Subject: Small motor contactor for our control cabinets

We build cabinets for pumps, fans and conveyors. We need a three-pole power contactor with one normally open signalling contact, to switch motors of up to 3 kW: 7 A at 400 V, 50 Hz. We expect to take 500,000 a year. It is a cheap mass product, so cost matters a great deal.

Our controllers feed the coil with 24 V DC and can spare 5 W. The contactor must still close at 85% of that voltage when hot, open when the voltage goes, and send no damaging spikes back. Fitters must be able to close it by hand for testing, with under 20 N.

It may take 50 mm of rail, 75 mm of height and 85 mm of depth, and weigh 350 g. It mounts on a 35 mm top-hat rail to EN 60715, without tools and with a push under 40 N, or on M4 screws spaced 35 x 60 mm. The supply enters at the top and the motor leaves at the bottom. Each screw terminal takes one copper wire of 0.75 to 4 mm², or two of 2.5 mm², stripped 10 mm. Our drivers are set to 1.2 N m.

The cabinets run from -25 to 60 °C. We need IP20 and 8 kV impulse strength between poles. A 20 A fuse upstream clears faults, with 1 kA prospective current.

Two of our accessories must fit. The add-on contact block reaches through an opening of 14.9 x 7.8 mm in the front, and the contacts must move it (drawing of its clips enclosed). The reversing interlock has an arm 3.5 mm thick that enters from the right-hand side.

---

**What the contactor has to do**

Four circuits close together: three at 7 A and 400 V, and one for signalling. With the two coil connections that makes ten terminals. The hard case for the magnet is a hot coil on 20.4 V. The hard case for the insulation is 8 kV between poles, for which I want 8 mm of air. The hard case for the plastic is a driver at 1.2 N m on every terminal. The upstream fuse clears faults, so the contacts only have to break motor current.

**Five columns in front, magnet behind**

Five terminal columns at 8.7 mm pitch, each with a bay 7.9 mm wide, take 4 x 8.7 + 7.9 = 42.7 mm. With side walls the body is 45 mm wide. Four columns hold contacts and the right-hand one holds A1 and A2.

A magnet beside the contacts would make a shallower product. Its yokes are 32 mm wide, so the width would be about 75 mm against the 50 allowed. The magnet therefore sits behind the contacts, centred on the four poles. A base holds the magnet, a contact housing holds the terminals, and a cover closes the front.

**Two short gaps instead of one long one**

Each pole has a bridge that lands on two fixed tips, with 2.5 mm of gap at each. That gives 5 mm of break per pole. The armature travels 3.5 mm, and the last 1 mm compresses the contact springs and allows for wear. A single break with the same 5 mm would need 6 mm of travel, and magnet pull falls roughly with the square of the gap, to about a third. It would also need a flexible lead.

Each contact spring gives 1.4 N at first touch and 2.8 N closed. The two return springs add 1.7 N each when closed, so the magnet holds against 4 x 2.8 + 2 x 1.7 = 14.6 N. The brass bridge is 3.4 x 1 mm at its waist: 7 / 3.4 = 2.1 A/mm². The tips are silver-nickel. Every pole has its own arc chamber, and gas leaves past the strap's riser toward the wire mouths. I fit no splitter plates.

**A magnet that closes when hot**

The coil has 2,970 turns of 0.19 mm wire, about 130 ohms. It takes 24² / 130 = 4.4 W. At 120 °C and 20.4 V only about 335 ampere-turns remain.

A plain plunger closing on a 12 mm core is the cheapest magnet. Across 3.5 mm those ampere-turns give 0.12 T, which pulls with 0.65 N on 113 mm². The return springs alone push with 1.2 N, so it would never start.

I use a polarised drive. Two ferrite magnets, 24 x 12 x 2.5 mm, sit between inner and outer yokes. A 12 mm plunger carries an armature plate at each end. At rest the magnets hold the rear plate on the inner yokes. Coil flux cancels that hold and adds to the magnets' flux at the outer yoke. I estimate 2.5 N at the start and 29 N closed in the hot case, against 1.2 and 14.6 N of springs. A 0.1 mm stainless shim on each armature prevents sticking. The price is polarity: with A1 and A2 swapped it does not close.

Yokes and armatures are DC01 steel and the plunger is C10C. A forked leaf of 0.2 mm spring steel clamps the contact carrier to the front armature. An EPDM pad under the yokes presses them against ribs in the housing, which fixes the contact gap. A varistor across the coil clips the switch-off spike.

**Terminals that take one wire or two**

A screw with a pressure plate would put a wire on each side of its shank. Two stranded 2.5 mm² wires and an M3.5 screw need about 7.6 mm, which leaves almost nothing in a 7.9 mm bay, and a single wire would tip the plate.

I use a box clamp. The M3.5 screw stands on a brass strap and draws a steel cage forward, which clamps the wire against the strap's back. The cage opens 5 x 2.8 mm and shuts to about 0.1 mm. The clamping force stays in the metal, so the plastic sees only the driver's torque and push and the pull on the wire.

**Holding the rail without tools**

A deep upper hook contains a wire spring that rests on the rail's edge with about 13 N. The heaviest permitted unit weighs 0.35 x 9.81 = 3.4 N, so the spring carries it nearly four times over. The lower hook reaches 1.3 mm behind its lip, and the spring leaves 1.6 mm of downward travel to clear it. The flange also has four 4.8 mm holes for the M4 screws.

**Making half a million a year**

- Base, housing and cover are injection moulded in flame-retardant PA6-GF30, carrier and bobbin in PBT-GF30. The volume pays for slides, which form bays, windows and clasps. The shapes need draft and even walls.
- Straps, bridges, cages, yokes, armatures, shims and leaf springs are stamped from strip, so each has one thickness, and no inside bend is tighter than half of it.
- Screws and plunger are cold headed. Tips and magnets are pressed and sintered, and the pad is die cut from sheet.
- Wire springs are coiled or bent, and the coil is wound on its bobbin. The tape and varistor are bought complete.

**Building from the plunger outward**

1. Weld the tips to straps and bridges, and the shims to the armatures. Press the coil straps into the bobbin, wind, solder, tape, add the varistor and test.
2. Stake the front armature and leaf spring to the plunger. Slide on the carrier and set the return springs.
3. Push the coil over the plunger from behind. Add the inner yokes, stake the rear armature, then add magnets and outer yokes.
4. Load bridges and contact springs. Fit the base with its pad, then the rail spring.
5. Put the A1 and A2 terminals in the housing and snap it to the base. Their tongues land on the sprung coil straps, so no wire crosses the joint.
6. Slide in the other eight terminals, snap on the cover and test.

**Check against the request**

- Size: met, 45 x 68 x 75 mm against 50 x 75 x 85 mm.
- Mass: not yet shown. The specification is 296 g; a piece-by-piece estimate of 318 g is only 9% under the 350 g allowed, so a sample must be weighed.
- Motor duty at 7 A and 400 V, and the fused 1 kA fault: to be tested.
- Coil power: 4.4 W at room temperature, but missed at a start at -25 °C. The cold copper has only about 107 ohms and takes 24² / 107 = 5.4 W until it warms. A weaker coil would lose the margin when hot. Before release it needs more turns of the same wire, to at least 130 x 5.4 / 5 = 140 ohms at room temperature; they nearly keep the ampere-turns, but a trial winding must show whether the bobbin holds them. The model still has the coil without these extra turns.
- Closing at 85% voltage when hot: to be tested; the estimates leave margin at both ends of the stroke. At first touch the springs jump to 4 x 1.4 + 2 x 1.4 = 8.4 N; the pull there must still be worked out.
- Opening without voltage: to be tested. The magnets keep an estimated 1 N of closed hold against 14.6 N of springs.
- Spikes: varistor fitted; the level is to be tested with your controllers.
- Closing by hand: about 15 N by calculation at the end of the stroke, against 20 N. The magnets' hold at rest, which comes first, is not in that sum and has to be calculated. The tip ends 3.1 mm below the face, so the fitter needs a blunt tool for the last part. A tip that ended flush would stand 3.5 mm proud at rest, where a knock could start the motor, so I need your answer before the carrier's mould is ordered: may your fitters use a tool?
- Rail and panel: the interfaces are met: a 35 mm rail, and holes at 35 x 60 mm. The push is estimated at 30 N and is to be tested. The M4 screws' centres lie 1.25 mm under the body's edge, so the driver goes in at a slight angle.
- Wires and 1.2 N m: the wire sizes fit the 4.7 x 2.8 mm mouth: one of 4 mm² is about 2.6 mm thick, two of 2.5 mm² are 4.1 mm wide. Behind it lie 12.7 mm for the 10 mm of bare wire. Supply is at the top, motor at the bottom. The torque is to be tested.
- IP20: the front opening is 7.8 mm high, too small for a 12 mm finger; to be confirmed by test.
- Impulse: about 8.1 mm of air between poles; 8 kV is to be tested. From L1 to the plane of the side face there is only about 5 mm, so bare earthed metal must stand 3 mm away.
- Temperature range: to be tested.
- Accessories: the openings fit. The front opening is 14.9 x 7.8 mm, the carrier's tip has an eye for the hook, and the side slot is 3.7 mm high for the 3.5 mm arm. The cover's slots for the clips are yet to be checked against your drawing. Whether the hot magnet at 85% voltage also moves the add-on block is to be tested.
- Cost: not costed.

The housing's four clasps take the blow of every opening. Their necks are the first place I would look in an endurance test.

design.py (build123d, millimetres) builds the pieces and their assembly, and ends with product, the parts list, where each made piece names the folder of its shop programs. Its other words: bodies: what moves as one, the first standing still; joins: how the copies of a body hold; joints: a tree, each at 0 in the pose drawn; flexible: thin and springy; stops: copies that meet at the end of a range; couples: gears, screws, belts and cables; followers: pushed along until they touch; springs: their two ends; order: each copy with the way it comes from, and how far; show: about six seconds of the product at work; stands: false if it is held, hung or bolted down; mounted: what a wall, door or bench holds; in_place: wound, tied or threaded where it sits; yearly: how many are made in a year; spec: the ratings, loads, sizes and flows of such a product; tools: tool points with their payload; harnesses: wires and cables with their ends, holds and runs, cut to length. Part 1 of 2:

FILE: design.py
"""Three-pole contactor, 7 A, with one auxiliary contact and a polarised 24 V DC magnet.

Pieces are drawn lying on the panel: X to the right, Y up, Z from the panel to the front. A pair of sizes is (from, to).
"""
from math import cos, pi, radians, sin, sqrt, tan

from build123d import *


WIDTH, HEIGHT, DEPTH, BODY_HEIGHT = 45, 68, 75, 62.5
SIDE, TOP, BODY_TOP = WIDTH / 2, HEIGHT / 2, BODY_HEIGHT / 2
PITCH, ROW = 8.7, 22.5
COLUMNS = [k * PITCH for k in range(-2, 3)]
POLES, COIL_X = COLUMNS[:4], COLUMNS[4]
DRIVE_X = -PITCH / 2  # magnet and carrier act on the middle of the four poles
WALL, CORNER_R, DRAFT, PLAY = 1.2, 0.4, 0.6, 0.1
INSIDE, SLOPE = SIDE - WALL, tan(radians(DRAFT))
CONTACT_GAP, OVERTRAVEL = 2.5, 1
STROKE = CONTACT_GAP + OVERTRAVEL

# Base
FLANGE_Z, FLANGE_R, FLANGE_GAP = (4.2, 6.5), 1.2, 16.6
FIXING_D, FIXING_PITCH = 4.8, (35, 60)  # M4 panel screws
FLOOR_Z, ROOM_Y, END_WALL_Y = 5.5, 24, 25.1
CHEEK_FOOT_Y, CHEEK_KNEE_Z = 25.9, 34.8
CHEEK_SLOT_Y, CHEEK_SLOT_Z = (25.4, 27.6), (25, 37.8)
SEAM_Z, SEAM_END_Z, SEAM_STEP_Y = 47.5, 44.4, (25.8, 27.6)
LATCH_Y, LATCH_Z = (20, 23.9), (41.3, 44.6)
RAIL_Z, RAIL_Y = (2.1, 3.2), (-18, 17.1)  # room for the lips of a 35 mm top-hat rail, EN 60715
RAIL_PAD_X, RAIL_PAD_Y, HOOK_PAD_X, HOOK_PAD_Z = 20.5, 13.5, 19, 1.8
TOP_HOOK_Y, TOP_HOOK_TIP = (15.2, 20.1), 0.7  # deep enough to push the contactor down until the low hook clears the rail
LOW_HOOK_Y, LOW_HOOK_LEAD = -16.7, 1.2
KEEL_Y = (6.5, 7.4)
FOOT_X = 13.6
GUIDE_RIB_X, GUIDE_RIB_Z, FLANGE_RIB_X = (3, 4), 1, (6.5, 7.5)
LOOP_CATCH_W, LOOP_CATCH_Z, LOOP_CATCH_RAMP, LOOP_LIP_X, LOOP_LIP_L = 1.8, 2.5, 6, 1.5, 1.8
RIB_T, YOKE_RIB_Z, YOKE_RIB_PITCH, YOKE_RIB_Y, YOKE_PLAY = 1.4, 24, 20, 18, 0.15

# Rail spring, drawn as it sits on the rail's upper edge
RAIL_WIRE, RAIL_BEND_R, LOOP_LENGTH, LEG_LENGTH, LEG_ANGLE = 1.4, 2, 9, 16.5, 6
WIRE_BED_Z = 3.4  # centres the wire on the rail's lip
KNEE_Y = RAIL_Y[1] + RAIL_WIRE / 2 + LEG_LENGTH * sin(radians(LEG_ANGLE)) + RAIL_BEND_R * cos(radians(LEG_ANGLE))
LOOP_Y = KNEE_Y + LOOP_LENGTH
CATCH_Y = LOOP_Y + sqrt((RAIL_BEND_R - RAIL_WIRE / 2) ** 2 - (LOOP_CATCH_W / 2) ** 2) - 3 * PLAY

# Box terminals: the screw stands on the strap's jaw, and draws the cage and the wire in it against the jaw's back
STRAP_T, STRAP_W, STRAP_R, STRAP_BEND_R = 1.5, 4.5, 0.75, 1.2
STRAP_Z, JAW_Z, STRAP_Y, RISER_Y, GRIP = 52, 57.4, (5, 28.1), 14.5, 0.1
EAR_W, EAR_Y = 7.1, (17.2, 18.9)  # the ears lie in grooves of the bay, and take the screwdriver's push
STRAP_FACE, JAW_FACE = STRAP_Z + STRAP_T, JAW_Z + STRAP_T
CAGE_T, CAGE_L, CAGE_R, LAP_GAP, APRON_W, APRON_H = 1.2, 7, 0.6, 0.15, 3.6, 3.8
WIRE_W, WIRE_H = 5, 2.8  # room for one wire of 4 mm2 or two of 2.5 mm2, EN 60947-1
CAGE_STOP = CAGE_R - sqrt(CAGE_R ** 2 - (CAGE_R - (WIRE_W - STRAP_W) / 2) ** 2)  # the jaw's edges meet the cage's round corners
CAGE_Z, CAGE_TRAVEL = JAW_Z - WIRE_H, WIRE_H - CAGE_STOP
LAP_Z = [WIRE_H + STRAP_T + CAGE_STOP + z for z in (0, 2 * CAGE_T + LAP_GAP)]
THREAD_D, THREAD_PITCH, SHANK_L, COLLAR_D, COLLAR_H = 3.5, 0.6, 6, 6.8, 0.5  # M3.5 x 6; the cover holds the collar down
HEAD_D, HEAD_H, CROWN_D, CROWN_H = 5.4, 4, 4.4, 0.5
CROSS_L, CROSS_W, CROSS_DEPTH, SLOT_W, SLOT_DEPTH = 4, 0.9, 1.9, 1.1, 1  # recess Z2, ISO 4757, with a slot
RECESS_D, RECESS_DEPTH = (3, 1.4), 2.2  # the cone in which the driver's core seats
HEAD_Z = JAW_FACE + SHANK_L

# Contacts
TIP_D, TIP_H, TIP_CROWN_R, TIP_Y = 3, 0.8, 10, 7.2
BRIDGE_L, BRIDGE_W, BRIDGE_T, BRIDGE_R, WAIST_L, WAIST_W = 18, 4.6, 1, 2, 8.5, 3.4
DIMPLE_D, DIMPLE_H = 1.8, 0.5
BRIDGE_Z = STRAP_FACE + 2 * TIP_H + CONTACT_GAP

# Contact housing
FRONT_Z = 70.5
ROOF_Z = FRONT_Z - WALL
BAY_W, BAY_Z = 7.9, 49
CHAMBER_W, CHAMBER_Y, BAY_Y, BAY_R, ROOF_Y, GUIDE_W, SLEEVE_Z = 7.8, 11.4, 13.2, 1, 18.4, 2.1, 67
SIDE_SLOT_W, SIDE_SLOT_Z, SIDE_NOTCH_W, SIDE_NOTCH_Z = 3.7, 52.1, 6, (69.1, 72.7)
CLASP_ROOT_Y, CLASP_Z, CLASP_T, CLASP_R, BARB, SNAP_PLAY = (5, 15), 38.2, 1, 1.4, 0.5, 0.2
CLASP_X = (INSIDE - PLAY - CLASP_T, INSIDE - PLAY)
TAB_SLOT_W, TAB_SLOT_Y = 3.4, 27.6

# Front cover
FACE_Z, BROW_Y, BROW_MID_Z, BROW_END_Z, COVER_EDGE = 74.5, 15, 74.7, 73.7, 0.3
HOLLOW_Y, HOLLOW_Z, TUBE_D = 11.4, 72.1, 8.5
DRIVER_D = 6.3
SHROUD_D, SHROUD_BORE, SHROUD_Z = 7.5, 5.7, HEAD_Z + COLLAR_H + 2 * PLAY
POCKET_W, POCKET_Y, POCKET_Z, NOTCH_W, NOTCH_Y, PIP_W, PIP_H = 7.7, 12.5, 73.1, 5.1, 16.2, 2.1, 0.4
WINDOW_X, WINDOW_H = (-8.4, 6.5), 7.8
KEY_Y, KEY_STEP_X, KEY_LEAD = (6.9, 8.8, 10.6), -0.9, (1, 0.6)  # stepped slots for an add-on block
COIL_SLOTS = [((17.8, 20.9), (HOLLOW_Y, POCKET_Y)), ((16.6, 19.7), (6.6, 8.1)), ((15.6, 21.2), (3.8, 5.1)),
              ((16, 19.4), (-5.4, -4.1)), ((17.8, 20.9), (-POCKET_Y, -HOLLOW_Y))]
COIL_HOLE_AT, COIL_HOLE_D = (18.1, -7.4), 2.6
RECESSES = [((-21.3, -9.6), (-10.7, -8.9), 1.1), ((-20.4, -19.1), (5.8, 10.9), 1), ((10.1, 11.4), (-10.9, -5.8), 1)]
SHALLOWS = [((-19.1, -17.7), (5.8, 10.9), 0.3), ((11.4, 12.3), (-10.9, -5.8), 0.3), ((-21.8, -8.7), (-11.7, 5), 0.15)]
FINGER_W, FINGER_Y, FINGER_END_Y, FINGER_ROOT_Z = 7.5, (26.4, 30), 28.3, 69
SLIT_W, SLIT_Z = 3.4, (69.9, 70.9)
MOUTH_W, FUNNEL_W, FUNNEL_Y, FUNNEL_Z = 4.7, 5.6, 28.7, (52.8, 60.3)
TAB_W, TAB_T, TAB_Z = 3, 0.9, 45.2

# Magnet drive
YOKE_T, YOKE_W, YOKE_R, YOKE_FRONT, YOKE_END_Y, YOKE_HOLE = 2, 32, 1, 37.8, 3.3, 3
ARMATURE_W, ARMATURE_L, ARMATURE_T, ARMATURE_R, ARMATURE_NOTCH = 30, 32, 2, 1, (5, 6.6)
SHIM_T, REAR_GAP = 0.1, 0.25
PAD_W, PAD_L, PAD_T, PAD_R, PAD_SQUEEZE = 4, 30, 2, 1, 0.25  # 40 Shore A, drawn unsqueezed: it keeps the yokes against the housing's ribs with 30 N
YOKE_BACK = FLOOR_Z + PAD_T * (1 - PAD_SQUEEZE)
INNER_T, INNER_R, INNER_H, INNER_END_Y = 1, 0.6, 15, 0.3
MAGNET_W, MAGNET_H, MAGNET_T = 24, 12, 2.5
PLUNGER_D, SPIGOT_D, STAKE_D, STAKE_H = 12, 6.5, 7.8, 0.8
BORE_D, BORE_LAND, CORE_D, COIL_D, TAPE_T, BOBBIN_H, BOBBIN_T, HUB_H = 12.2, 10, 14.2, 31.2, 0.15, 32, (1, 1.6), (0.8, 1.6)
COIL_TURNS, COIL_WIRE, COIL_AMPS = 2970, 0.19, 0.185  # about 130 ohms: 4.4 W and 550 ampere-turns at 24 V; 335 at 120 C and 85 % voltage
NOTCH_D = CORE_D + 3 * PLAY
YOKE_Y = BOBBIN_H / 2 + INNER_T + MAGNET_T
REAR_ARMATURE_Z = YOKE_BACK + YOKE_T + REAR_GAP + STROKE
PLUNGER_Z = (REAR_ARMATURE_Z + ARMATURE_T, YOKE_FRONT + STROKE + SHIM_T)  # its shoulders bear on the armatures, iron on iron
ARMATURE_FACE, INNER_Z = PLUNGER_Z[1] + ARMATURE_T, PLUNGER_Z[0] + SHIM_T
BOBBIN_Z = (INNER_Z + INNER_T, YOKE_FRONT - YOKE_T)
COIL_Z = (BOBBIN_Z[0] + BOBBIN_T[0], BOBBIN_Z[1] - BOBBIN_T[1])
MAGNET_Z = INNER_Z + INNER_H - MAGNET_H / 2
VARISTOR_D, VARISTOR_T, VARISTOR_Z, LEAD_D, LEAD_L, LEAD_PITCH = 12, 4.4, 27, 0.8, 14, 7.5
CRANK_X, CRANK_Z = 1.3, 6  # the varistor's leads are cranked past the wire posts
BLADE_T, BLADE_W, BLADE_TAIL_W, BLADE_STOP, BLADE_R = 0.3, 3, 3.4, (4.4, 0.8), 0.3  # coil straps
BLADE_ANGLE, BLADE_BEND_R, BLADE_LEAD = 30, 1, 2.4  # their knees press on the backs of the tongues of A1 and A2
BLADE_Y = (LEAD_PITCH - LEAD_D - BLADE_T) / 2
STAND_X, SOCKET_X, SOCKET_W, SOCKET_Z, LEAD_SLOT = (16.3, 18.3), 24.3, 10.4, (38, 41), (1.2, 1)

# Coil ends, about the coil's axis: each runs on a tangent, from the tube or from the top layer, to a bend beside its post
GROOVE_W, GROOVE_MOUTH, GROOVE_DEPTH, VARNISH_X = 1, 2.4, 0.7, 16
POST_NECK, POST_HEAD = (0.8, 1.5), (1.4, 0.5)  # width and length; the neck takes five wraps, and the head keeps them on
NECK_Z = [COIL_Z[1] + POST_HEAD[1] + z for z in (0, POST_NECK[1])]
POST_X, START_Y, FINISH_R, FINISH_ANGLE = COIL_X - DRIVE_X, 7.5, (COIL_D - COIL_WIRE) / 2, 25
FINISH_X, FINISH_Y = FINISH_R * sin(radians(FINISH_ANGLE)), -FINISH_R * cos(radians(FINISH_ANGLE))
START_PATH = [(0, START_Y), (POST_X, START_Y)]
FINISH_PATH = [(FINISH_X, FINISH_Y), (POST_X, FINISH_Y + (POST_X - FINISH_X) * tan(radians(FINISH_ANGLE)))]
START_L, FINISH_L = (16, 8), (10.5, 8.5)  # wire in the groove, and in the slack bend

# Contact carrier
BUTTON_SIZE, BUTTON_Z = (6, 4), 74.9
CARRIER_T, POST_W, WEB_T, BAR_Z = 8, 7, 1.2, (45.8, 47.2)
STUB_T, FIN_T, FIN_Y = 4.6, 0.9, 4.7
SEAT_W, SEAT_H, LOADING_W, SPRING_SEAT_Z = 3.7, 2.6, 4.9, 65.4
CLAW_X, RETURN_X = (8.3, 9.3), 1.5 * PITCH
CONTACT_PEG, RETURN_PEG = (2.1, 1.2), (3.4, 1.8)  # diameter and height
FORK_X, FORK_W, FORK_R, RIDGE_H = 5.2, 4, 0.8, 0.3
LEAF_T, LEAF_L, LEAF_W, LEAF_R, LEAF_FLAT, LEAF_ANGLE, LEAF_RISE = 0.2, 18.3, 12, 0.8, 4.1, 45, WALL  # coupling spring

# Coil springs
CONTACT_SPRING = {"wire": 0.35, "outer": 3, "active_coils": 5, "free_length": 7.8, "fitted_length": SPRING_SEAT_Z - BRIDGE_Z - BRIDGE_T}
RETURN_SPRING = {"wire": 0.35, "outer": 4.5, "active_coils": 6, "free_length": 12, "fitted_length": BAR_Z[0] - BOBBIN_Z[1]}

CUT = Mode.SUBTRACT
FORWARD, BACK, UP, DOWN = (0, 0, 1), (0, 0, -1), (0, 1, 0), (0, -1, 0)
STANDING = (Align.CENTER, Align.CENTER, Align.MIN)


def span(size, middle=0):
    return middle - size / 2, middle + size / 2


def both_sides(half):
    """An outline from its right half."""
    return [*half, *[(-u, *rest) for u, *rest in reversed(half)]]


def outline(corners):
    """Sketches a polygon; a third number rounds that corner."""
    face = Face(Wire.make_polygon([corner[:2] for corner in corners]))
    for u, v, radius in (corner for corner in corners if len(corner) == 3):
        face = face.fillet_2d(radius, [face.vertices().sort_by_distance((u, v))[0]])
    add(face if face.normal_at().Z > 0 else -face)


def bent(path, thickness, radius):
    """Sketches the edge of a strip from the corners of its centre line and the inside radius of its bends."""
    with BuildLine() as middle:
        FilletPolyline(path, radius=radius + thickness / 2)
    trace(middle.edges(), thickness)


def box(x, y, z, way=None, radius=0):
    """The solid between three pairs of sizes; with a way, it narrows by the draft in that direction, and may have round corners."""
    solid = Solid.make_box(*[abs(b - a) for a, b in (x, y, z)], Plane((min(x), min(y), min(z))))
    if way:
        root, *sides, end = solid.faces().sort_by(Axis((0, 0, 0), way))
        solid = solid.draft(sides, Plane(root.center(), z_dir=way), DRAFT)
    return solid.fillet(radius, solid.edges().group_by(Axis((0, 0, 0), way))[1]) if radius else solid


def block(x, y, z, way=None, mode=Mode.ADD, radius=0):
    """A rectangular pad or pocket."""
    add(box(x, y, z, way, radius), mode=mode)


def make_base():
    with BuildPart() as base:
        # Flange, with hollow feet that carry the rail hooks
        with BuildSketch():
            RectangleRounded(WIDTH, HEIGHT, FLANGE_R)
        extrude(amount=FLANGE_Z[1])
        draft(base.faces().filter_by(Axis.Z, reverse=True), Plane.XY.offset(FLANGE_Z[1]), -DRAFT)
        fillet(base.edges().group_by(Axis.Z)[0], CORNER_R)
        block(span(2 * FOOT_X), span(2 * HEIGHT), (0, FLANGE_Z[0]), FORWARD, CUT)
        with BuildSketch(Plane.YZ):
            outline([(LOW_HOOK_Y - LOW_HOOK_LEAD, 0), (TOP_HOOK_Y[0], 0), (TOP_HOOK_Y[0], TOP_HOOK_TIP), (TOP_HOOK_Y[1], RAIL_Z[0]),
                     (TOP_HOOK_Y[1], FLANGE_Z[0]), (RAIL_Y[0], FLANGE_Z[0]), (RAIL_Y[0], RAIL_Z[0]), (LOW_HOOK_Y, RAIL_Z[0]), (LOW_HOOK_Y, LOW_HOOK_LEAD)])
        extrude(amount=SIDE, both=True, mode=CUT)
        for y in ((TOP_HOOK_Y[1] + RIB_T, TOP - WALL), (WALL - TOP, RAIL_Y[0] - RIB_T)):
            block((FOOT_X + WALL, INSIDE), y, (0, FLANGE_Z[0]), FORWARD, CUT)
        with BuildSketch(Plane.YZ.offset(INSIDE)):
            outline(both_sides([(KEEL_Y[0], RAIL_Z[1]), (KEEL_Y[1], FLANGE_Z[0])]))
        extrude(amount=WALL - PLAY)
        # Pads for the rail's lips; ribs and catch for the rail spring, whose legs rock on the ribs' noses
        for y in ((RAIL_PAD_Y, RAIL_Y[1]), (RAIL_Y[0], -RAIL_PAD_Y)):
            block(span(2 * RAIL_PAD_X), y, (RAIL_Z[1], FLANGE_Z[0]))
        block((FOOT_X, HOOK_PAD_X), TOP_HOOK_Y, (TOP_HOOK_TIP, HOOK_PAD_Z))
        block((FOOT_X, RAIL_PAD_X), (RAIL_Y[1], TOP_HOOK_Y[1]), (WIRE_BED_Z, FLANGE_Z[0]))
        block(span(sum(GUIDE_RIB_X)), (KNEE_Y, LOOP_Y + RAIL_BEND_R), (WIRE_BED_Z, FLOOR_Z), UP)
        with BuildSketch(Plane.XY.offset(GUIDE_RIB_Z)):
            (near, far), nose = GUIDE_RIB_X, KNEE_Y - RAIL_BEND_R + RAIL_WIRE / 2
            outline([(near, TOP - PLAY), (near, KNEE_Y), (far, nose), (far + WALL, nose), (far, KNEE_Y), (far, TOP - PLAY)])
        extrude(amount=FLANGE_Z[0] - GUIDE_RIB_Z)
        block((LOOP_LIP_X, GUIDE_RIB_X[1]), (KNEE_Y, KNEE_Y + LOOP_LIP_L), (GUIDE_RIB_Z, WIRE_BED_Z - RAIL_WIRE - PLAY))
        block(FLANGE_RIB_X, (KNEE_Y, TOP - PLAY), (0, FLANGE_Z[0]), BACK)
        with BuildSketch(Plane.YZ):
            outline([(CATCH_Y - LOOP_CATCH_RAMP, FLANGE_Z[0]), (CATCH_Y - WALL, LOOP_CATCH_Z), (CATCH_Y, LOOP_CATCH_Z), (CATCH_Y, FLANGE_Z[0])])
        extrude(amount=LOOP_CATCH_W / 2, both=True)
        # Magnet room between two cheeks; the seam has play, so that the clasps always lock
        with BuildSketch(Plane.YZ):
            outline(both_sides([(CHEEK_FOOT_Y, FLANGE_Z[1]), (BODY_TOP, CHEEK_KNEE_Z), (BODY_TOP, SEAM_END_Z), (SEAM_STEP_Y[1], SEAM_END_Z),
                                (SEAM_STEP_Y[0], SEAM_Z - SNAP_PLAY)]))
        extrude(amount=SIDE, both=True)
        block(span(2 * INSIDE), span(2 * ROOM_Y), (FLOOR_Z, SEAM_Z), BACK, CUT)
        fillet(base.edges().filter_by_position(Axis.Z, *span(PLAY, FLOOR_Z)), CORNER_R)
        for s in (1, -1):
            block(span(2 * INSIDE), (s * END_WALL_Y, s * TOP), (FLANGE_Z[1], SEAM_Z), BACK, CUT)
            block((FOOT_X, SIDE), [s * y for y in CHEEK_SLOT_Y], CHEEK_SLOT_Z, mode=CUT)
            block((FOOT_X, SIDE), [s * y for y in LATCH_Y], LATCH_Z, mode=CUT)
        split(bisect_by=Plane.YZ)
        mirror(about=Plane.YZ)
        block(span(FLANGE_GAP), (-TOP, -CHEEK_FOOT_Y), FLANGE_Z, mode=CUT)
        with GridLocations(*FIXING_PITCH, 2, 2):
            Cylinder(FIXING_D / 2, FLANGE_Z[1], align=STANDING, mode=CUT)
        # Ribs round the outer yokes, and hard seats close behind them
        left, right = span(YOKE_W + 2 * YOKE_PLAY, DRIVE_X)
        for s in (1, -1):
            for x in span(YOKE_RIB_PITCH, DRIVE_X):
                block(span(RIB_T, x), (s * (YOKE_Y + YOKE_T + YOKE_PLAY), s * ROOM_Y), (FLOOR_Z, YOKE_RIB_Z), FORWARD)
                block(span(WALL, x), (0, s * ROOM_Y), (FLOOR_Z, YOKE_BACK - SNAP_PLAY))
            block((right, right + RIB_T), (s * YOKE_RIB_Y, s * ROOM_Y), (FLOOR_Z, YOKE_RIB_Z), FORWARD)
            block((-INSIDE, left), (s * YOKE_Y, s * (YOKE_Y + RIB_T)), (FLOOR_Z, YOKE_RIB_Z), FORWARD)
    return base.part


def make_contact_housing():
    with BuildPart() as housing:
        with BuildSketch(Plane.YZ):
            outline([(0, SEAM_Z), (SEAM_STEP_Y[0] + PLAY, SEAM_Z), (SEAM_STEP_Y[1] + PLAY, SEAM_END_Z + 2 * PLAY),
                     (BODY_TOP, SEAM_END_Z + 2 * PLAY), (BODY_TOP, FRONT_Z), (0, FRONT_Z)])
        extrude(amount=SIDE, both=True)
        block(span(2 * INSIDE), (0, BODY_TOP - WALL), (SEAM_END_Z, SEAM_Z), FORWARD, CUT)
        # Each column has an arc chamber and a bay; the strap is pressed through the wall between them, and its ears into two grooved ribs
        for x in COLUMNS:
            block(span(CHAMBER_W, x), span(2 * CHAMBER_Y), (SEAM_Z, ROOF_Z), FORWARD, CUT, CORNER_R)
            block(span(BAY_W, x), (BAY_Y, BODY_TOP), (BAY_Z, ROOF_Z), DOWN, CUT, BAY_R)
            block(span(BAY_W, x), (ROOF_Y, BODY_TOP), (JAW_Z, DEPTH), DOWN, CUT)
            for s in (1, -1):
                block((x + s * (STRAP_W / 2 + PLAY), x + s * BAY_W / 2), (BAY_Y, EAR_Y[1] - PLAY), (JAW_Z - RIB_T, JAW_FACE + WALL), UP)
            block(span(EAR_W - GRIP, x), EAR_Y, span(STRAP_T - GRIP, JAW_Z + STRAP_T / 2), mode=CUT)
            block(span(STRAP_W - GRIP, x), (0, BAY_Y), (STRAP_Z, STRAP_FACE), mode=CUT)
            # This passage lets the tip in, and the arc's gas out: the strap's riser cools it and turns it into the pocket under the roof
            block(span(TIP_D + 2 * PLAY, x), (0, BAY_Y), (STRAP_FACE, STRAP_FACE + TIP_H + 2 * PLAY), mode=CUT)
            block(span(TAB_SLOT_W, x), (TAB_SLOT_Y, FINGER_END_Y + TAB_T + PLAY), (SEAM_Z, STRAP_Z), mode=CUT)
        block((COLUMNS[0], COIL_X), span(GUIDE_W), (SEAM_Z, SLEEVE_Z), FORWARD, CUT)
        # The yoke bears on this rib, which sets the contact gap
        block(span(ARMATURE_W - 2 * WALL, DRIVE_X), span(WALL, ARMATURE_L / 2 + WALL), (YOKE_FRONT, SEAM_Z), BACK)
        # Clasps: arms that run along the seam, with a notch over each barb to prise it open
        low, (inner, outer) = LATCH_Z[0] + 2 * PLAY, CLASP_X
        barb_y, lean = (LATCH_Y[0] + 2 * PLAY, LATCH_Y[1] - 3 * PLAY), (ROOF_Z - SEAM_Z) * SLOPE
        for s in (1, -1):
            block((s * inner, s * outer), (CLASP_ROOT_Y[0], ROOM_Y - 2 * PLAY), (CLASP_Z, SEAM_Z), BACK)
            block((s * (inner - lean), s * (INSIDE + 2 * lean)), (CLASP_ROOT_Y[0] - lean, CHAMBER_Y + WALL), (SEAM_Z, ROOF_Z), BACK)
            with BuildSketch(Plane.YZ.offset(s * inner)):
                root = CLASP_ROOT_Y[1] + PLAY
                outline([(root, LATCH_Z[1], CLASP_R), (ROOM_Y, LATCH_Z[1]), (ROOM_Y, SEAM_Z), (root, SEAM_Z, CLASP_R)])
            extrude(amount=s * CLASP_T, mode=CUT)
            with BuildSketch(Plane.XZ.offset(-barb_y[1])):
                outline([(s * (outer - PLAY), low), (s * (INSIDE + BARB), LATCH_Z[1] - WALL), (s * (INSIDE + BARB), LATCH_Z[1]), (s * (outer - PLAY), LATCH_Z[1])])
            extrude(amount=barb_y[1] - barb_y[0])
            block((s * INSIDE, s * SIDE), LATCH_Y, (SEAM_Z, BAY_Z), mode=CUT)
        mirror(about=Plane.XZ)
        # Slot for a reversing interlock
        block((COIL_X, SIDE), span(SIDE_SLOT_W), (SIDE_SLOT_Z, ROOF_Z), mode=CUT)
        block((INSIDE - WALL, SIDE), span(SIDE_NOTCH_W), (SIDE_NOTCH_Z[0], FRONT_Z), mode=CUT)
        # The pins of a coil accessory reach the tongues of A1 and A2
        with Locations([(COIL_HOLE_AT[0], s * COIL_HOLE_AT[1], FRONT_Z) for s in (1, -1)]):
            Hole(COIL_HOLE_D / 2, WALL)
        # The carrier's tip runs in a close sleeve, which shuts the arc chambers toward the front
        wide, high = (size + 4 * PLAY for size in BUTTON_SIZE)
        block(span(wide + 2 * WALL, DRIVE_X), span(high + 2 * WALL), (SLEEVE_Z, ROOF_Z), BACK)
        block(span(PITCH, DRIVE_X), span(BUTTON_SIZE[1] + GUIDE_W - WEB_T), (SEAM_Z, SLEEVE_Z), FORWARD, CUT)
        block(span(wide, DRIVE_X), span(high), (SLEEVE_Z, FRONT_Z), FORWARD, CUT)
    return housing.part


def terminal_guard():
    """The guard over one terminal: it leads the wire into the cage, shuts cage and strap in and snaps under the bay's floor."""
    tab, catch = FINGER_END_Y + TAB_T, SEAM_Z - SNAP_PLAY
    with BuildPart() as finger:
        block(span(FINGER_W), FINGER_Y, (BAY_Z + 3 * PLAY, FRONT_Z), BACK)
        block(span(FINGER_W), (FINGER_END_Y, BODY_TOP), (FINGER_ROOT_Z, FRONT_Z), BACK)
        block(span(WIRE_W + 2 * PLAY), (0, FINGER_END_Y), (BAY_Z, FRONT_Z), FORWARD, CUT)
        for y, width, (rear, front) in ((FUNNEL_Y, MOUTH_W, (CAGE_Z, JAW_Z)), (FINGER_Y[1], FUNNEL_W, FUNNEL_Z)):
            with BuildSketch(Plane.XZ.offset(-y)):
                outline(both_sides([(width / 2, rear), (width / 2, front)]))
        loft(ruled=True, mode=CUT)
        block(span(MOUTH_W), (ROW, FUNNEL_Y), (CAGE_Z, JAW_Z), mode=CUT)
        with BuildSketch(Plane.YZ):
            outline([(FINGER_END_Y + PLAY, TAB_Z), (tab, TAB_Z), (tab + BARB, catch - BARB), (tab + BARB, catch), (tab, catch),
                     (tab, BAY_Z + WALL), (FINGER_END_Y, BAY_Z + WALL)])
        extrude(amount=TAB_W / 2, both=True)
        # The shroud round the screw's head keeps 8 mm of air between the poles
        with Locations((0, ROW, SHROUD_Z)):
            Cone((SHROUD_D - PLAY) / 2, SHROUD_D / 2, FRONT_Z - SHROUD_Z, align=STANDING)
    return finger.part


def make_front_cover():
    finger = terminal_guard()
    with BuildPart() as cover:
        with BuildSketch(Plane.YZ):
            with BuildLine():
                Polyline((BROW_Y, DEPTH), (BROW_Y, FACE_Z), (0, FACE_Z), (0, FRONT_Z), (BODY_TOP, FRONT_Z), (BODY_TOP, BROW_END_Z))
                ThreePointArc((BODY_TOP, BROW_END_Z), (ROW, BROW_MID_Z), (BROW_Y, DEPTH))
            make_face()
        extrude(amount=SIDE, both=True)
        block(span(WIDTH), span(BODY_HEIGHT), (FRONT_Z, DEPTH + WALL), FORWARD, Mode.INTERSECT)
        fillet(cover.faces().filter_by(GeomType.CYLINDER).edges().filter_by_position(Axis.Y, NOTCH_Y, TOP), COVER_EDGE)
        # Hollow back, with a tube round each screw, and ribs on the barriers and on the roof's edge
        block(span(2 * INSIDE), (0, FINGER_Y[0]), (FRONT_Z, HOLLOW_Z), mode=CUT)
        block(span(2 * INSIDE), (0, HOLLOW_Y), (FRONT_Z, FACE_Z - WALL), mode=CUT)
        with BuildSketch(Plane.XY.offset(FRONT_Z)):
            with Locations([(x, ROW) for x in COLUMNS]):
                Circle(TUBE_D / 2)
                Rectangle(DRIVER_D, FINGER_Y[0] - ROW, align=(Align.CENTER, Align.MIN))
            with Locations([(x + PITCH / 2, HOLLOW_Y) for x in POLES]):
                Rectangle(WALL, FINGER_Y[0] - HOLLOW_Y, align=(Align.CENTER, Align.MIN))
            with Locations((0, ROOF_Y)):
                Rectangle(2 * INSIDE, RIB_T)
        extrude(amount=HOLLOW_Z - FRONT_Z)
        # Each terminal has a guard, a marker pocket and a hole for the screwdriver
        with Locations([(x, 0) for x in COLUMNS]):
            add(finger)
            block(span(SLIT_W), (FINGER_END_Y, TOP), SLIT_Z, mode=CUT)
            block(span(POCKET_W), (POCKET_Y, BROW_Y), (POCKET_Z, DEPTH), mode=CUT)
            block(span(NOTCH_W), (BROW_Y, NOTCH_Y), (POCKET_Z, DEPTH + WALL), mode=CUT)
            block(span(PIP_W), (BROW_Y, NOTCH_Y), (POCKET_Z, POCKET_Z + PIP_H))
        with Locations([(x, ROW, SHROUD_Z) for x in COLUMNS]):
            Cone(SHROUD_BORE / 2, DRIVER_D / 2, DEPTH - SHROUD_Z, align=STANDING, mode=CUT)
        with BuildSketch(Plane.XY.offset(FRONT_Z)):
            outline([(WINDOW_X[0], KEY_Y[2]), (WINDOW_X[0], KEY_Y[1]), (KEY_STEP_X - KEY_LEAD[0], KEY_Y[1]), (KEY_STEP_X, KEY_Y[1] - KEY_LEAD[1]),
                     (KEY_STEP_X, KEY_Y[0]), (WINDOW_X[1], KEY_Y[0]), (WINDOW_X[1], KEY_Y[2])])
        extrude(amount=DEPTH - FRONT_Z, mode=CUT)
        mirror(about=Plane.XZ)
        # Middle field: label recesses, the carrier's window, and openings for coil accessories
        for x, y, depth in RECESSES:
            block((max(x[0] - WALL, -INSIDE), x[1] + WALL), (y[0] - WALL, y[1] + WALL), (HOLLOW_Z, FACE_Z - WALL))
        for x, y, depth in RECESSES + SHALLOWS:
            block(x, y, (FACE_Z - depth, FACE_Z), mode=CUT)
        for x, y in [(WINDOW_X, span(WINDOW_H)), *COIL_SLOTS]:
            block(x, y, (HOLLOW_Z, FACE_Z), mode=CUT)
        with Locations((*COIL_HOLE_AT, FACE_Z)):
            Hole(COIL_HOLE_D / 2)
        block((INSIDE, SIDE), span(SIDE_NOTCH_W), SIDE_NOTCH_Z, mode=CUT)
    return cover.part


def make_carrier():
    *posts, stub = [(x - DRIVE_X, 0) for x in COLUMNS]
    half, head, lip_z = (0, CARRIER_T / 2), SPRING_SEAT_Z + WALL, ARMATURE_FACE + WALL
    with BuildPart() as carrier:
        # A post for each pole, and a short one that an interlock meets through the side slot
        block((posts[0][0] - POST_W / 2, stub[0] + POST_W / 2), half, BAR_Z, UP)
        with Locations(posts):
            block(span(POST_W), half, (BAR_Z[0], head), UP)
        block(span(POST_W, stub[0]), half, (BAR_Z[0], BRIDGE_Z), UP)
        with Locations(*posts, stub):
            block(span(LOADING_W), (WEB_T / 2, CARRIER_T / 2), (BAR_Z[1], BRIDGE_Z - WALL), DOWN, CUT, CORNER_R)
        block(span(PITCH, stub[0]), (STUB_T / 2, CARRIER_T), (ARMATURE_FACE, head), mode=CUT)
        # The web runs in the slots of the phase barriers; two fins keep 8 mm of air between the middle poles
        for x in span(PITCH - POST_W + FIN_T):
            block(span(FIN_T, x), (0, FIN_Y), (BAR_Z[0], head), UP)
        block((posts[0][0], stub[0]), (0, WEB_T / 2), (BAR_Z[1] - PLAY, BRIDGE_Z - WALL))
        block(span(2 * RETURN_X), (0, WEB_T / 2), (BAR_Z[1], head - PLAY))
        # A bridge goes in through the wide window and drops into the narrow seat
        with Locations(posts):
            block(span(LOADING_W), half, (BRIDGE_Z + SEAT_H, SPRING_SEAT_Z + CARRIER_T / 2 * SLOPE), DOWN, CUT, CORNER_R)
            block(span(SEAT_W), half, (BRIDGE_Z - CARRIER_T / 2 * SLOPE, SPRING_SEAT_Z), DOWN, CUT)
        # The tip has an eye for the hook of an add-on block; the eye never passes the housing's sleeve
        block(span(BUTTON_SIZE[0]), (0, BUTTON_SIZE[1] / 2), (head - WALL / 2, BUTTON_Z))
        block(span(BUTTON_SIZE[0] - 2 * WALL), half, (SLEEVE_Z + STROKE + WALL / 2, BUTTON_Z - WALL), mode=CUT)
        # Claws for the wing tips of the coupling spring
        for s in (1, -1):
            lip, root, back = s * CLAW_X[0], s * CLAW_X[1], s * (CLAW_X[1] + WALL)
            block((root, back), half, (ARMATURE_FACE, BAR_Z[0] + WALL), UP)
            block((lip, back), half, (ARMATURE_FACE, lip_z), UP)
        mirror(about=Plane.XZ)
        # The fork of each wing snaps over a barb
        for s in (1, -1):
            with BuildSketch(Plane.YZ.offset(s * (CLAW_X[1] + PLAY))):
                ramp, catch = SNAP_PLAY - FORK_W / 2, FORK_W / 2
                outline([(ramp, lip_z - PLAY), (catch, lip_z - PLAY), (catch, lip_z + RIDGE_H), (0, lip_z + RIDGE_H)])
            extrude(amount=-s * (CLAW_X[1] - CLAW_X[0]))
        for places, (d, h), z in ((posts, CONTACT_PEG, SPRING_SEAT_Z), (posts[::3], RETURN_PEG, BAR_Z[0])):
            with Locations([(x, y, z - h) for x, y in places]):
                Cone(d / 2 - 2 * PLAY, d / 2, h + PLAY, align=STANDING)
    return carrier.part


def make_bobbin():
    length = BOBBIN_Z[1] - BOBBIN_Z[0] + sum(HUB_H)
    lean, flare = STAND_X[1] * SLOPE, (length - BORE_LAND) / 2
    with BuildPart() as bobbin:
        block(span(YOKE_W), (0, BOBBIN_H / 2), BOBBIN_Z)
        chamfer(bobbin.edges().group_by(Axis.Y)[-1].sort_by(Axis.Z)[0], INNER_R - 2 * PLAY)
        block((0, STAND_X[1]), (0, BOBBIN_H / 2), (COIL_Z[1], BOBBIN_Z[1]))
        for s in (1, -1):
            block((0, s * STAND_X[1]), span(WIDTH), (COIL_Z[0] - lean, COIL_Z[1] + lean), (-s, 0, 0), CUT)
        # The socket holds the coil straps' posts clear of the winder, and a lead of the varistor on each tail
        block(STAND_X, (0, SOCKET_W / 2), (BOBBIN_Z[1], SOCKET_Z[0]))
        block((STAND_X[0], SOCKET_X), (0, SOCKET_W / 2), SOCKET_Z)
        slot_x, slot_y = span(BLADE_TAIL_W - GRIP, POST_X), span(BLADE_T, BLADE_Y)
        block(slot_x, slot_y, SOCKET_Z, mode=CUT)
        block(span(LEAD_SLOT[0], POST_X + CRANK_X), (slot_y[1], slot_y[1] + LEAD_SLOT[1]), SOCKET_Z, mode=CUT)
        mirror(about=Plane.XZ)
        # Grooves take the wire's ends under the turns and the tape; they open toward the rim, and set the sense of winding
        with BuildSketch(Plane.XY.offset(COIL_Z[1]).rotated((0, -DRAFT, 0))):
            for s, ((x, y), (far_x, far_y)) in ((1, START_PATH), (-1, FINISH_PATH)):
                half, mouth = s * GROOVE_W / 2, s * GROOVE_MOUTH / 2
                outline([(x, y - half), (far_x, far_y - mouth), (far_x, y + mouth), (x, y + half)])
        extrude(amount=GROOVE_DEPTH, both=True, mode=CUT)
        with BuildSketch(Plane.XY.offset(BOBBIN_Z[0])):
            Circle(CORE_D / 2)
        extrude(amount=BOBBIN_Z[1] - BOBBIN_Z[0])
        # Hubs that sit in the yokes' notches
        for z, turn, height in zip(BOBBIN_Z, (180, 0), HUB_H):
            with Locations(Location((0, 0, z), (turn, 0, 0))):
                Cone(CORE_D / 2, (CORE_D - PLAY) / 2, height, align=STANDING)
        # The plunger runs on a straight land; the bore's ends have draft
        Hole(BORE_D / 2)
        with Locations(Pos(Z=BOBBIN_Z[0] - HUB_H[0]), Pos(Z=BOBBIN_Z[1] + HUB_H[1]) * Rot(X=180)):
            Cone(BORE_D / 2 + flare * SLOPE, BORE_D / 2, flare, align=STANDING, mode=CUT)
        with Locations([(x, 0, BOBBIN_Z[1]) for x in span(2 * RETURN_X)]):
            Cone(RETURN_PEG[0] / 2, RETURN_PEG[0] / 2 - 2 * PLAY, RETURN_PEG[1], align=STANDING)
    return bobbin.part


def tube(outer, inner, length):
    with BuildPart() as ring:
        Cylinder(outer / 2, length, align=STANDING)
        Hole(inner / 2)
    return ring.part


def make_winding():
    return tube(COIL_D, CORE_D, COIL_Z[1] - COIL_Z[0])


def make_coil_tape():
    return tube(COIL_D + 2 * TAPE_T, COIL_D, COIL_Z[1] - COIL_Z[0])


def make_contact_spring():
    return tube(CONTACT_SPRING["outer"], CONTACT_SPRING["outer"] - 2 * CONTACT_SPRING["wire"], CONTACT_SPRING["fitted_length"])


def make_return_spring():
    return tube(RETURN_SPRING["outer"], RETURN_SPRING["outer"] - 2 * RETURN_SPRING["wire"], RETURN_SPRING["fitted_length"])


def make_outer_yoke():
    with BuildPart() as yoke:
        with BuildSketch(Plane.YZ):
            back, radius = YOKE_Y + YOKE_T, YOKE_R + YOKE_T
            outline([(YOKE_END_Y, YOKE_BACK), (back, YOKE_BACK, radius), (back, YOKE_FRONT, radius), (YOKE_END_Y, YOKE_FRONT),
                     (YOKE_END_Y, BOBBIN_Z[1]), (YOKE_Y, BOBBIN_Z[1], YOKE_R), (YOKE_Y, YOKE_BACK + YOKE_T, YOKE_R), (YOKE_END_Y, YOKE_BACK + YOKE_T)])
        extrude(amount=YOKE_W / 2, both=True)
        Cylinder(NOTCH_D / 2, YOKE_FRONT, align=STANDING, mode=CUT)
        with Locations(Plane((0, back, (YOKE_BACK + YOKE_FRONT) / 2), z_dir=UP)):
            Hole(YOKE_HOLE / 2, YOKE_T)
    return yoke.part


def make_inner_yoke():
    inner, outer = BOBBIN_H / 2, BOBBIN_H / 2 + INNER_T
    with BuildPart() as yoke:
        with BuildSketch(Plane.YZ):
            outline([(INNER_END_Y, 0), (outer, 0, INNER_R + INNER_T), (outer, INNER_H), (inner, INNER_H), (inner, INNER_T, INNER_R), (INNER_END_Y, INNER_T)])
        extrude(amount=YOKE_W / 2, both=True)
        Hole(NOTCH_D / 2)
    return yoke.part


def make_magnet():
    with BuildPart() as magnet:
        Box(MAGNET_W, MAGNET_T, MAGNET_H)
        chamfer(magnet.edges().filter_by(Axis.Y), MAGNET_T / 5)
    return magnet.part


def make_plunger():
    with BuildPart() as plunger:
        with BuildSketch(Plane.XZ):
            steps = [(STAKE_D, REAR_ARMATURE_Z - STAKE_H, REAR_ARMATURE_Z), (SPIGOT_D, REAR_ARMATURE_Z, PLUNGER_Z[0]), (PLUNGER_D, *PLUNGER_Z),
                     (SPIGOT_D, PLUNGER_Z[1], ARMATURE_FACE + LEAF_T), (STAKE_D, ARMATURE_FACE + LEAF_T, ARMATURE_FACE + LEAF_T + STAKE_H)]
            for d, low, high in steps:
                outline([(0, low), (d / 2, low), (d / 2, high), (0, high)])
        revolve(axis=Axis.Z)
    return plunger.part


def waisted(width, length, waist_w, waist_l, radius, root=()):
    """A rectangle with a notch in each side."""
    quarter = [(waist_w / 2, waist_l / 2, *root), (width / 2, waist_l / 2, *root), (width / 2, length / 2, radius)]
    return both_sides([*[(u, -v, *r) for u, v, *r in reversed(quarter)], *quarter])


ARMATURE_OUTLINE = waisted(ARMATURE_W, ARMATURE_L, ARMATURE_W - 2 * ARMATURE_NOTCH[0], ARMATURE_NOTCH[1], ARMATURE_R, [ARMATURE_R])
BRIDGE_OUTLINE = waisted(BRIDGE_W, BRIDGE_L, WAIST_W, WAIST_L, BRIDGE_R, [BRIDGE_T / 4])
PAD_OUTLINE = both_sides([(PAD_W / 2, y, PAD_R) for y in span(PAD_L)])


def flat(corners, thickness, hole=0):
    with BuildPart() as plate:
        with BuildSketch():
            outline(corners)
        extrude(amount=thickness)
        if hole:
            Hole(hole / 2)
    return plate.part


def make_armature():
    return flat(ARMATURE_OUTLINE, ARMATURE_T, SPIGOT_D + PLAY)


def make_shim():
    return flat(ARMATURE_OUTLINE, SHIM_T, CORE_D)


def make_damping_pad():
    return flat(PAD_OUTLINE, PAD_T)


def strap_outline(stretch=0):
    """Tongue, ears and jaw; the flat blank is longer by the stretch."""
    near, far, end = (y + stretch for y in (*EAR_Y, STRAP_Y[1]))
    edge, ear = STRAP_W / 2, EAR_W / 2
    return both_sides([(edge, STRAP_Y[0], STRAP_R), (edge, near), (ear, near, CORNER_R), (ear, far, CORNER_R), (edge, far), (edge, end, STRAP_R)])


def blade_outline(end):
    """Head and neck of a coil strap's wire post, its tail, the stop by which it is pressed home, and its leaf."""
    head, neck, tail, stop, leaf = (w / 2 for w in (POST_HEAD[0], POST_NECK[0], BLADE_TAIL_W, BLADE_STOP[0], BLADE_W))
    root, r = SOCKET_Z[1] + BLADE_STOP[1], BLADE_T / 2
    return both_sides([(head, COIL_Z[1], r), (head, NECK_Z[0], r), (neck, NECK_Z[0]), (neck, NECK_Z[1], r), (tail, NECK_Z[1], BLADE_R),
                       (tail, SOCKET_Z[1]), (stop, SOCKET_Z[1], r), (stop, root, r), (leaf, root, BLADE_R), (leaf, end, BLADE_R)])


# Centre lines of the bent strips
STRAP_PATH = [(STRAP_Y[0], STRAP_Z + STRAP_T / 2), *[(RISER_Y + STRAP_T / 2, z + STRAP_T / 2) for z in (STRAP_Z, JAW_Z)], (STRAP_Y[1], JAW_Z + STRAP_T / 2)]
CAGE_X, INNER_LAP, OUTER_LAP = (WIRE_W + CAGE_T) / 2, LAP_Z[0] + CAGE_T / 2, LAP_Z[1] - CAGE_T / 2
CAGE_PATH = [((WIRE_W - CAGE_R) / 2, INNER_LAP), (-CAGE_X, INNER_LAP), (-CAGE_X, -CAGE_T / 2), (CAGE_X, -CAGE_T / 2), (CAGE_X, OUTER_LAP), (-CAGE_X, OUTER_LAP)]
APRON_PATH = [(0, -CAGE_T / 2), *[((CAGE_L + CAGE_T) / 2 + CAGE_R, z) for z in (-CAGE_T / 2, -APRON_H)]]
BLADE_SLOPE = tan(radians(BLADE_ANGLE))
BLADE_KNEE_Z = STRAP_Z - BLADE_BEND_R - BLADE_T + (BLADE_BEND_R + BLADE_T / 2) / cos(radians(BLADE_ANGLE))
BLADE_PATH = [(BLADE_Y, COIL_Z[1]), *[(y, BLADE_KNEE_Z - abs(y - TIP_Y) * BLADE_SLOPE) for y in (BLADE_Y, TIP_Y, TIP_Y + BLADE_LEAD)]]


def make_terminal_strap():
    with BuildPart() as strap:
        with BuildSketch(Plane.YZ):
            bent(STRAP_PATH, STRAP_T, STRAP_BEND_R)
        extrude(amount=STRAP_W, both=True)
        with BuildSketch():
            outline(strap_outline())
        extrude(amount=DEPTH, mode=Mode.INTERSECT)
    return strap.part


def make_terminal_cage():
    with BuildPart() as cage:
        with BuildSketch(Plane.XZ):
            bent(CAGE_PATH, CAGE_T, CAGE_R)
        extrude(amount=CAGE_L / 2, both=True)
        # The apron rises with the cage, so that no wire gets in behind it
        with BuildSketch(Plane.YZ):
            bent(APRON_PATH, CAGE_T, CAGE_R)
        extrude(amount=APRON_W / 2, both=True)
        # The thread runs through both laps, which lock the screw under load
        with Locations((0, 0, LAP_Z[1])):
            Hole(THREAD_D / 2, LAP_Z[1] - WIRE_H)
    return cage.part


def make_coil_strap():
    with BuildPart() as blade:
        with BuildSketch(Plane.YZ):
            bent(BLADE_PATH, BLADE_T, BLADE_BEND_R)
        extrude(amount=BLADE_W, both=True)
        with BuildSketch(Plane.XZ):
            outline(blade_outline(DEPTH))
        extrude(amount=-ROW, mode=Mode.INTERSECT)
    return blade.part


def make_bridge():
    with BuildPart() as bridge:
        add(flat(BRIDGE_OUTLINE, BRIDGE_T))
        # A half-sheared peg centres the contact spring
        Cylinder(DIMPLE_D / 2, BRIDGE_T + DIMPLE_H, align=STANDING)
        Cylinder(DIMPLE_D / 2, DIMPLE_H, align=STANDING, mode=CUT)
    return bridge.part


def make_contact_tip():
    with BuildPart() as tip:
        Cylinder(TIP_D / 2, TIP_H, align=STANDING)
        with Locations((0, 0, TIP_H - TIP_CROWN_R)):
            Sphere(TIP_CROWN_R, mode=Mode.INTERSECT)
    return tip.part


HEAD_PROFILE = [(COLLAR_D / 2, 0), (COLLAR_D / 2, COLLAR_H), (HEAD_D / 2, COLLAR_H), (HEAD_D / 2, HEAD_H - CROWN_H), (CROWN_D / 2, HEAD_H),
                (RECESS_D[0] / 2, HEAD_H), (RECESS_D[1] / 2, HEAD_H - RECESS_DEPTH), (0, HEAD_H - RECESS_DEPTH)]
CROSS_ARM = [(CROSS_W / 2, -CROSS_W / 2), (CROSS_L / 2, -CROSS_W / 2), (CROSS_L / 2, CROSS_W / 2)]
CROSS_OUTLINE = [(c * u - s * v, s * u + c * v) for c, s in ((1, 0), (0, 1), (-1, 0), (0, -1)) for u, v in CROSS_ARM]

def make_terminal_screw():
    with BuildPart() as screw:
        with BuildSketch(Plane.XZ):
            outline([(0, -SHANK_L), (THREAD_D / 2, -SHANK_L), (THREAD_D / 2, 0), *HEAD_PROFILE])
        revolve(axis=Axis.Z)
        with BuildSketch(Plane.XY.offset(HEAD_H)):
            outline(CROSS_OUTLINE)  # the wings' ends are upright
        extrude(amount=-CROSS_DEPTH, mode=CUT)
        block(span(HEAD_D), span(SLOT_W), (HEAD_H - SLOT_DEPTH, HEAD_H), mode=CUT)
    return screw.part


def make_coupling_spring():
    with BuildPart() as leaf:
        with BuildSketch(Plane.XZ):
            knee = LEAF_FLAT + (LEAF_R + LEAF_T) * tan(radians(LEAF_ANGLE / 2))
            run, shift = LEAF_RISE / tan(radians(LEAF_ANGLE)), LEAF_T * tan(radians(LEAF_ANGLE / 2))
            outline(both_sides([(knee, 0, LEAF_R + LEAF_T), (knee + run, LEAF_RISE, LEAF_R), (LEAF_L / 2, LEAF_RISE), (LEAF_L / 2, LEAF_RISE + LEAF_T),
                                (knee + run - shift, LEAF_RISE + LEAF_T, LEAF_R + LEAF_T), (knee - shift, LEAF_T, LEAF_R)]))
        extrude(amount=LEAF_W / 2, both=True)
        Hole((SPIGOT_D + PLAY) / 2)
        with BuildSketch():
            with GridLocations(2 * FORK_X + LEAF_L, 0, 2, 1):
                RectangleRounded(LEAF_L, FORK_W, FORK_R)
        extrude(amount=2 * LEAF_RISE, mode=CUT)
    return leaf.part


def make_rail_spring():
    with BuildPart() as spring:
        with BuildLine() as path:
            loop = CenterArc((0, 0), RAIL_BEND_R, 180, -180)
            side = Line(loop @ 1, (RAIL_BEND_R, -LOOP_LENGTH))
            knee = JernArc(side @ 1, side % 1, RAIL_BEND_R, 90 - LEG_ANGLE)
            leg = PolarLine(knee @ 1, LEG_LENGTH, -LEG_ANGLE)
            mirror([side, knee, leg], Plane.YZ)
        with BuildSketch(Plane(leg @ 1, z_dir=leg % 1)):
            Circle(RAIL_WIRE / 2)
        sweep(path=path.wire())
    return spring.part


def make_varistor():
    with BuildPart() as varistor:
        Cylinder(VARISTOR_D / 2, VARISTOR_T, rotation=(0, 90, 0))
        fillet(varistor.edges().filter_by(GeomType.CIRCLE), VARISTOR_T / 3)
        for y in span(LEAD_PITCH):
            with BuildLine(Plane.XZ.offset(y)):
                lead = FilletPolyline((0, 0), (0, CRANK_Z), (CRANK_X, CRANK_Z + CRANK_X), (CRANK_X, LEAD_L), radius=1.5 * LEAD_D)
            with BuildSketch(Plane(lead @ 0, z_dir=lead % 0)):
                Circle(LEAD_D / 2)
            sweep(path=lead.wire())
    return varistor.part


ON_PANEL = Location((0, DEPTH, TOP), (90, 0, 0))
ROWS = ((1, 0), (-1, 180))  # upper and lower: the sign of Y, and the turn about Z


def at(x=0, y=0, z=0, turn=0):
    return ON_PANEL * Location((x, y, z), turn)


def point(x, y, z):
    return list(at(x, y, z).position)


if __name__ == "__main__":
    strap, cage, screw = make_terminal_strap(), make_terminal_cage(), make_terminal_screw()
    tip, bridge = make_contact_tip(), make_bridge()
    assembly = Compound(children=[
        at() * make_base(),  # Base-1
        at() * make_contact_housing(),  # Contact housing-1
        at() * make_front_cover(),  # Front cover-1
        at(0, LOOP_Y, WIRE_BED_Z - RAIL_WIRE / 2) * make_rail_spring(),  # Rail spring-1
        at(DRIVE_X, 0, FLOOR_Z) * make_damping_pad(),  # Damping pad-1
        at(DRIVE_X) * make_bobbin(),  # Bobbin-1
        at(DRIVE_X, 0, COIL_Z[0]) * make_winding(),  # Winding-1
        at(DRIVE_X, 0, COIL_Z[0]) * make_coil_tape(),  # Coil tape-1
        *[at(DRIVE_X, turn=turn) * make_outer_yoke() for s, turn in ROWS],  # Outer yoke
        *[at(DRIVE_X, 0, INNER_Z, turn) * make_inner_yoke() for s, turn in ROWS],  # Inner yoke
        *[at(DRIVE_X, s * (YOKE_Y - MAGNET_T / 2), MAGNET_Z, turn) * make_magnet() for s, turn in ROWS],  # Magnet
        *[at(COIL_X, turn=turn) * make_coil_strap() for s, turn in ROWS],  # Coil strap
        at(COIL_X, 0, VARISTOR_Z) * make_varistor(),  # Varistor-1
        at(DRIVE_X) * make_plunger(),  # Plunger-1
        *[at(DRIVE_X, 0, z) * make_armature() for z in (ARMATURE_FACE - ARMATURE_T, REAR_ARMATURE_Z)],  # Armature
        *[at(DRIVE_X, 0, z) * make_shim() for z in (PLUNGER_Z[1] - SHIM_T, PLUNGER_Z[0])],  # Shim
        at(DRIVE_X, 0, ARMATURE_FACE) * make_coupling_spring(),  # Coupling spring-1
        at(DRIVE_X) * make_carrier(),  # Carrier-1
        *[at(x, 0, BOBBIN_Z[1]) * make_return_spring() for x in span(2 * RETURN_X, DRIVE_X)],  # Return spring
        *[at(x, 0, BRIDGE_Z) * bridge for x in POLES],  # Bridge
        *[at(x, 0, BRIDGE_Z + BRIDGE_T) * make_contact_spring() for x in POLES],  # Contact spring
        *[at(x, s * TIP_Y, STRAP_FACE) * tip for s, turn in ROWS for x in POLES],  # Contact tip
        *[at(x, s * TIP_Y, BRIDGE_Z) * Rot(X=180) * tip for s, turn in ROWS for x in POLES],  # Contact tip
        *[at(x, turn=turn) * strap for s, turn in ROWS for x in COLUMNS],  # Terminal strap
        *[at(x, s * ROW, CAGE_Z, turn) * cage for s, turn in ROWS for x in COLUMNS],  # Terminal cage
        *[at(x, s * ROW, HEAD_Z, 90) * screw for s, turn in ROWS for x in COLUMNS],  # Terminal screw
    ])

FRONT, REAR, ABOVE, BELOW = [0, -1, 0], [0, 1, 0], [0, 0, 1], [0, 0, -1]
TERMINALS = dict(enumerate([(x, s * ROW) for s, turn in ROWS for x in COLUMNS], 1))
FIXED_TIPS = {n: f"Contact tip-{k}" for k, n in enumerate([n for n, (x, y) in TERMINALS.items() if x in POLES], 1)}
BRIDGES = dict(enumerate(POLES, 1))
MOVING_TIPS = {n: [f"Contact tip-{n + 8}", f"Contact tip-{n + 12}"] for n in BRIDGES}
ENTRY = {n: ABOVE if y > 0 else BELOW for n, (x, y) in TERMINALS.items()}
SCREW_TURN = CAGE_TRAVEL / THREAD_PITCH * 360


def made(folder, material, finish, **more):
    return {"folder": folder, "material": material, "finish": finish, **more}


def thread(male, start, end):
    return [{"male": male, "d": THREAD_D, "pitch": THREAD_PITCH, "from": [0, 0, start], "to": [0, 0, end]}]


def put(copies, way, travel=40):
    return {"put": copies, "from": way, "travel": travel}


def coil_end(name, net, strap, s, path, in_groove, in_bend):
    """An end of the winding's own wire, wrapped on its post and soldered lead-free. A pin of the winder's arbor leaves a slack bend in it."""
    start, bend = (at(DRIVE_X + x, y, COIL_Z[1] + x * SLOPE + GROOVE_DEPTH / 2).position for x, y in path)
    way = (bend - start).normalized()
    varnish = start + way * ((DRIVE_X + VARNISH_X - start.X) / way.X)
    post = point(COIL_X, s * (BLADE_Y + BLADE_T / 2), sum(NECK_Z) / 2)
    return {"name": name, "after": "Winding-1",
            "ends": {"coil": {"on": "Winding-1", "by": "lead", "at": list(start), "out": list(way)},
                     "post": {"on": strap, "by": "solder", "at": post, "out": [0, 0, s]}},
            "holds": {"varnish": {"by": "glue", "on": "Bobbin-1", "at": list(varnish), "along": list(way), "after": "Coil tape-1"}},  # a drop of class F coil varnish
            "runs": [{"via": ["coil", in_groove, "varnish"], "dressed": True}, ["varnish", in_bend, "post"]],
            "wires": [[net, "coil.1", "post.1", f"{pi * COIL_WIRE ** 2 / 4:.3f} mm2 red enamelled", COIL_AMPS]]}


product = {
    "name": "Three-pole contactor 7 A, 24 V DC coil",
    "yearly": 500000,
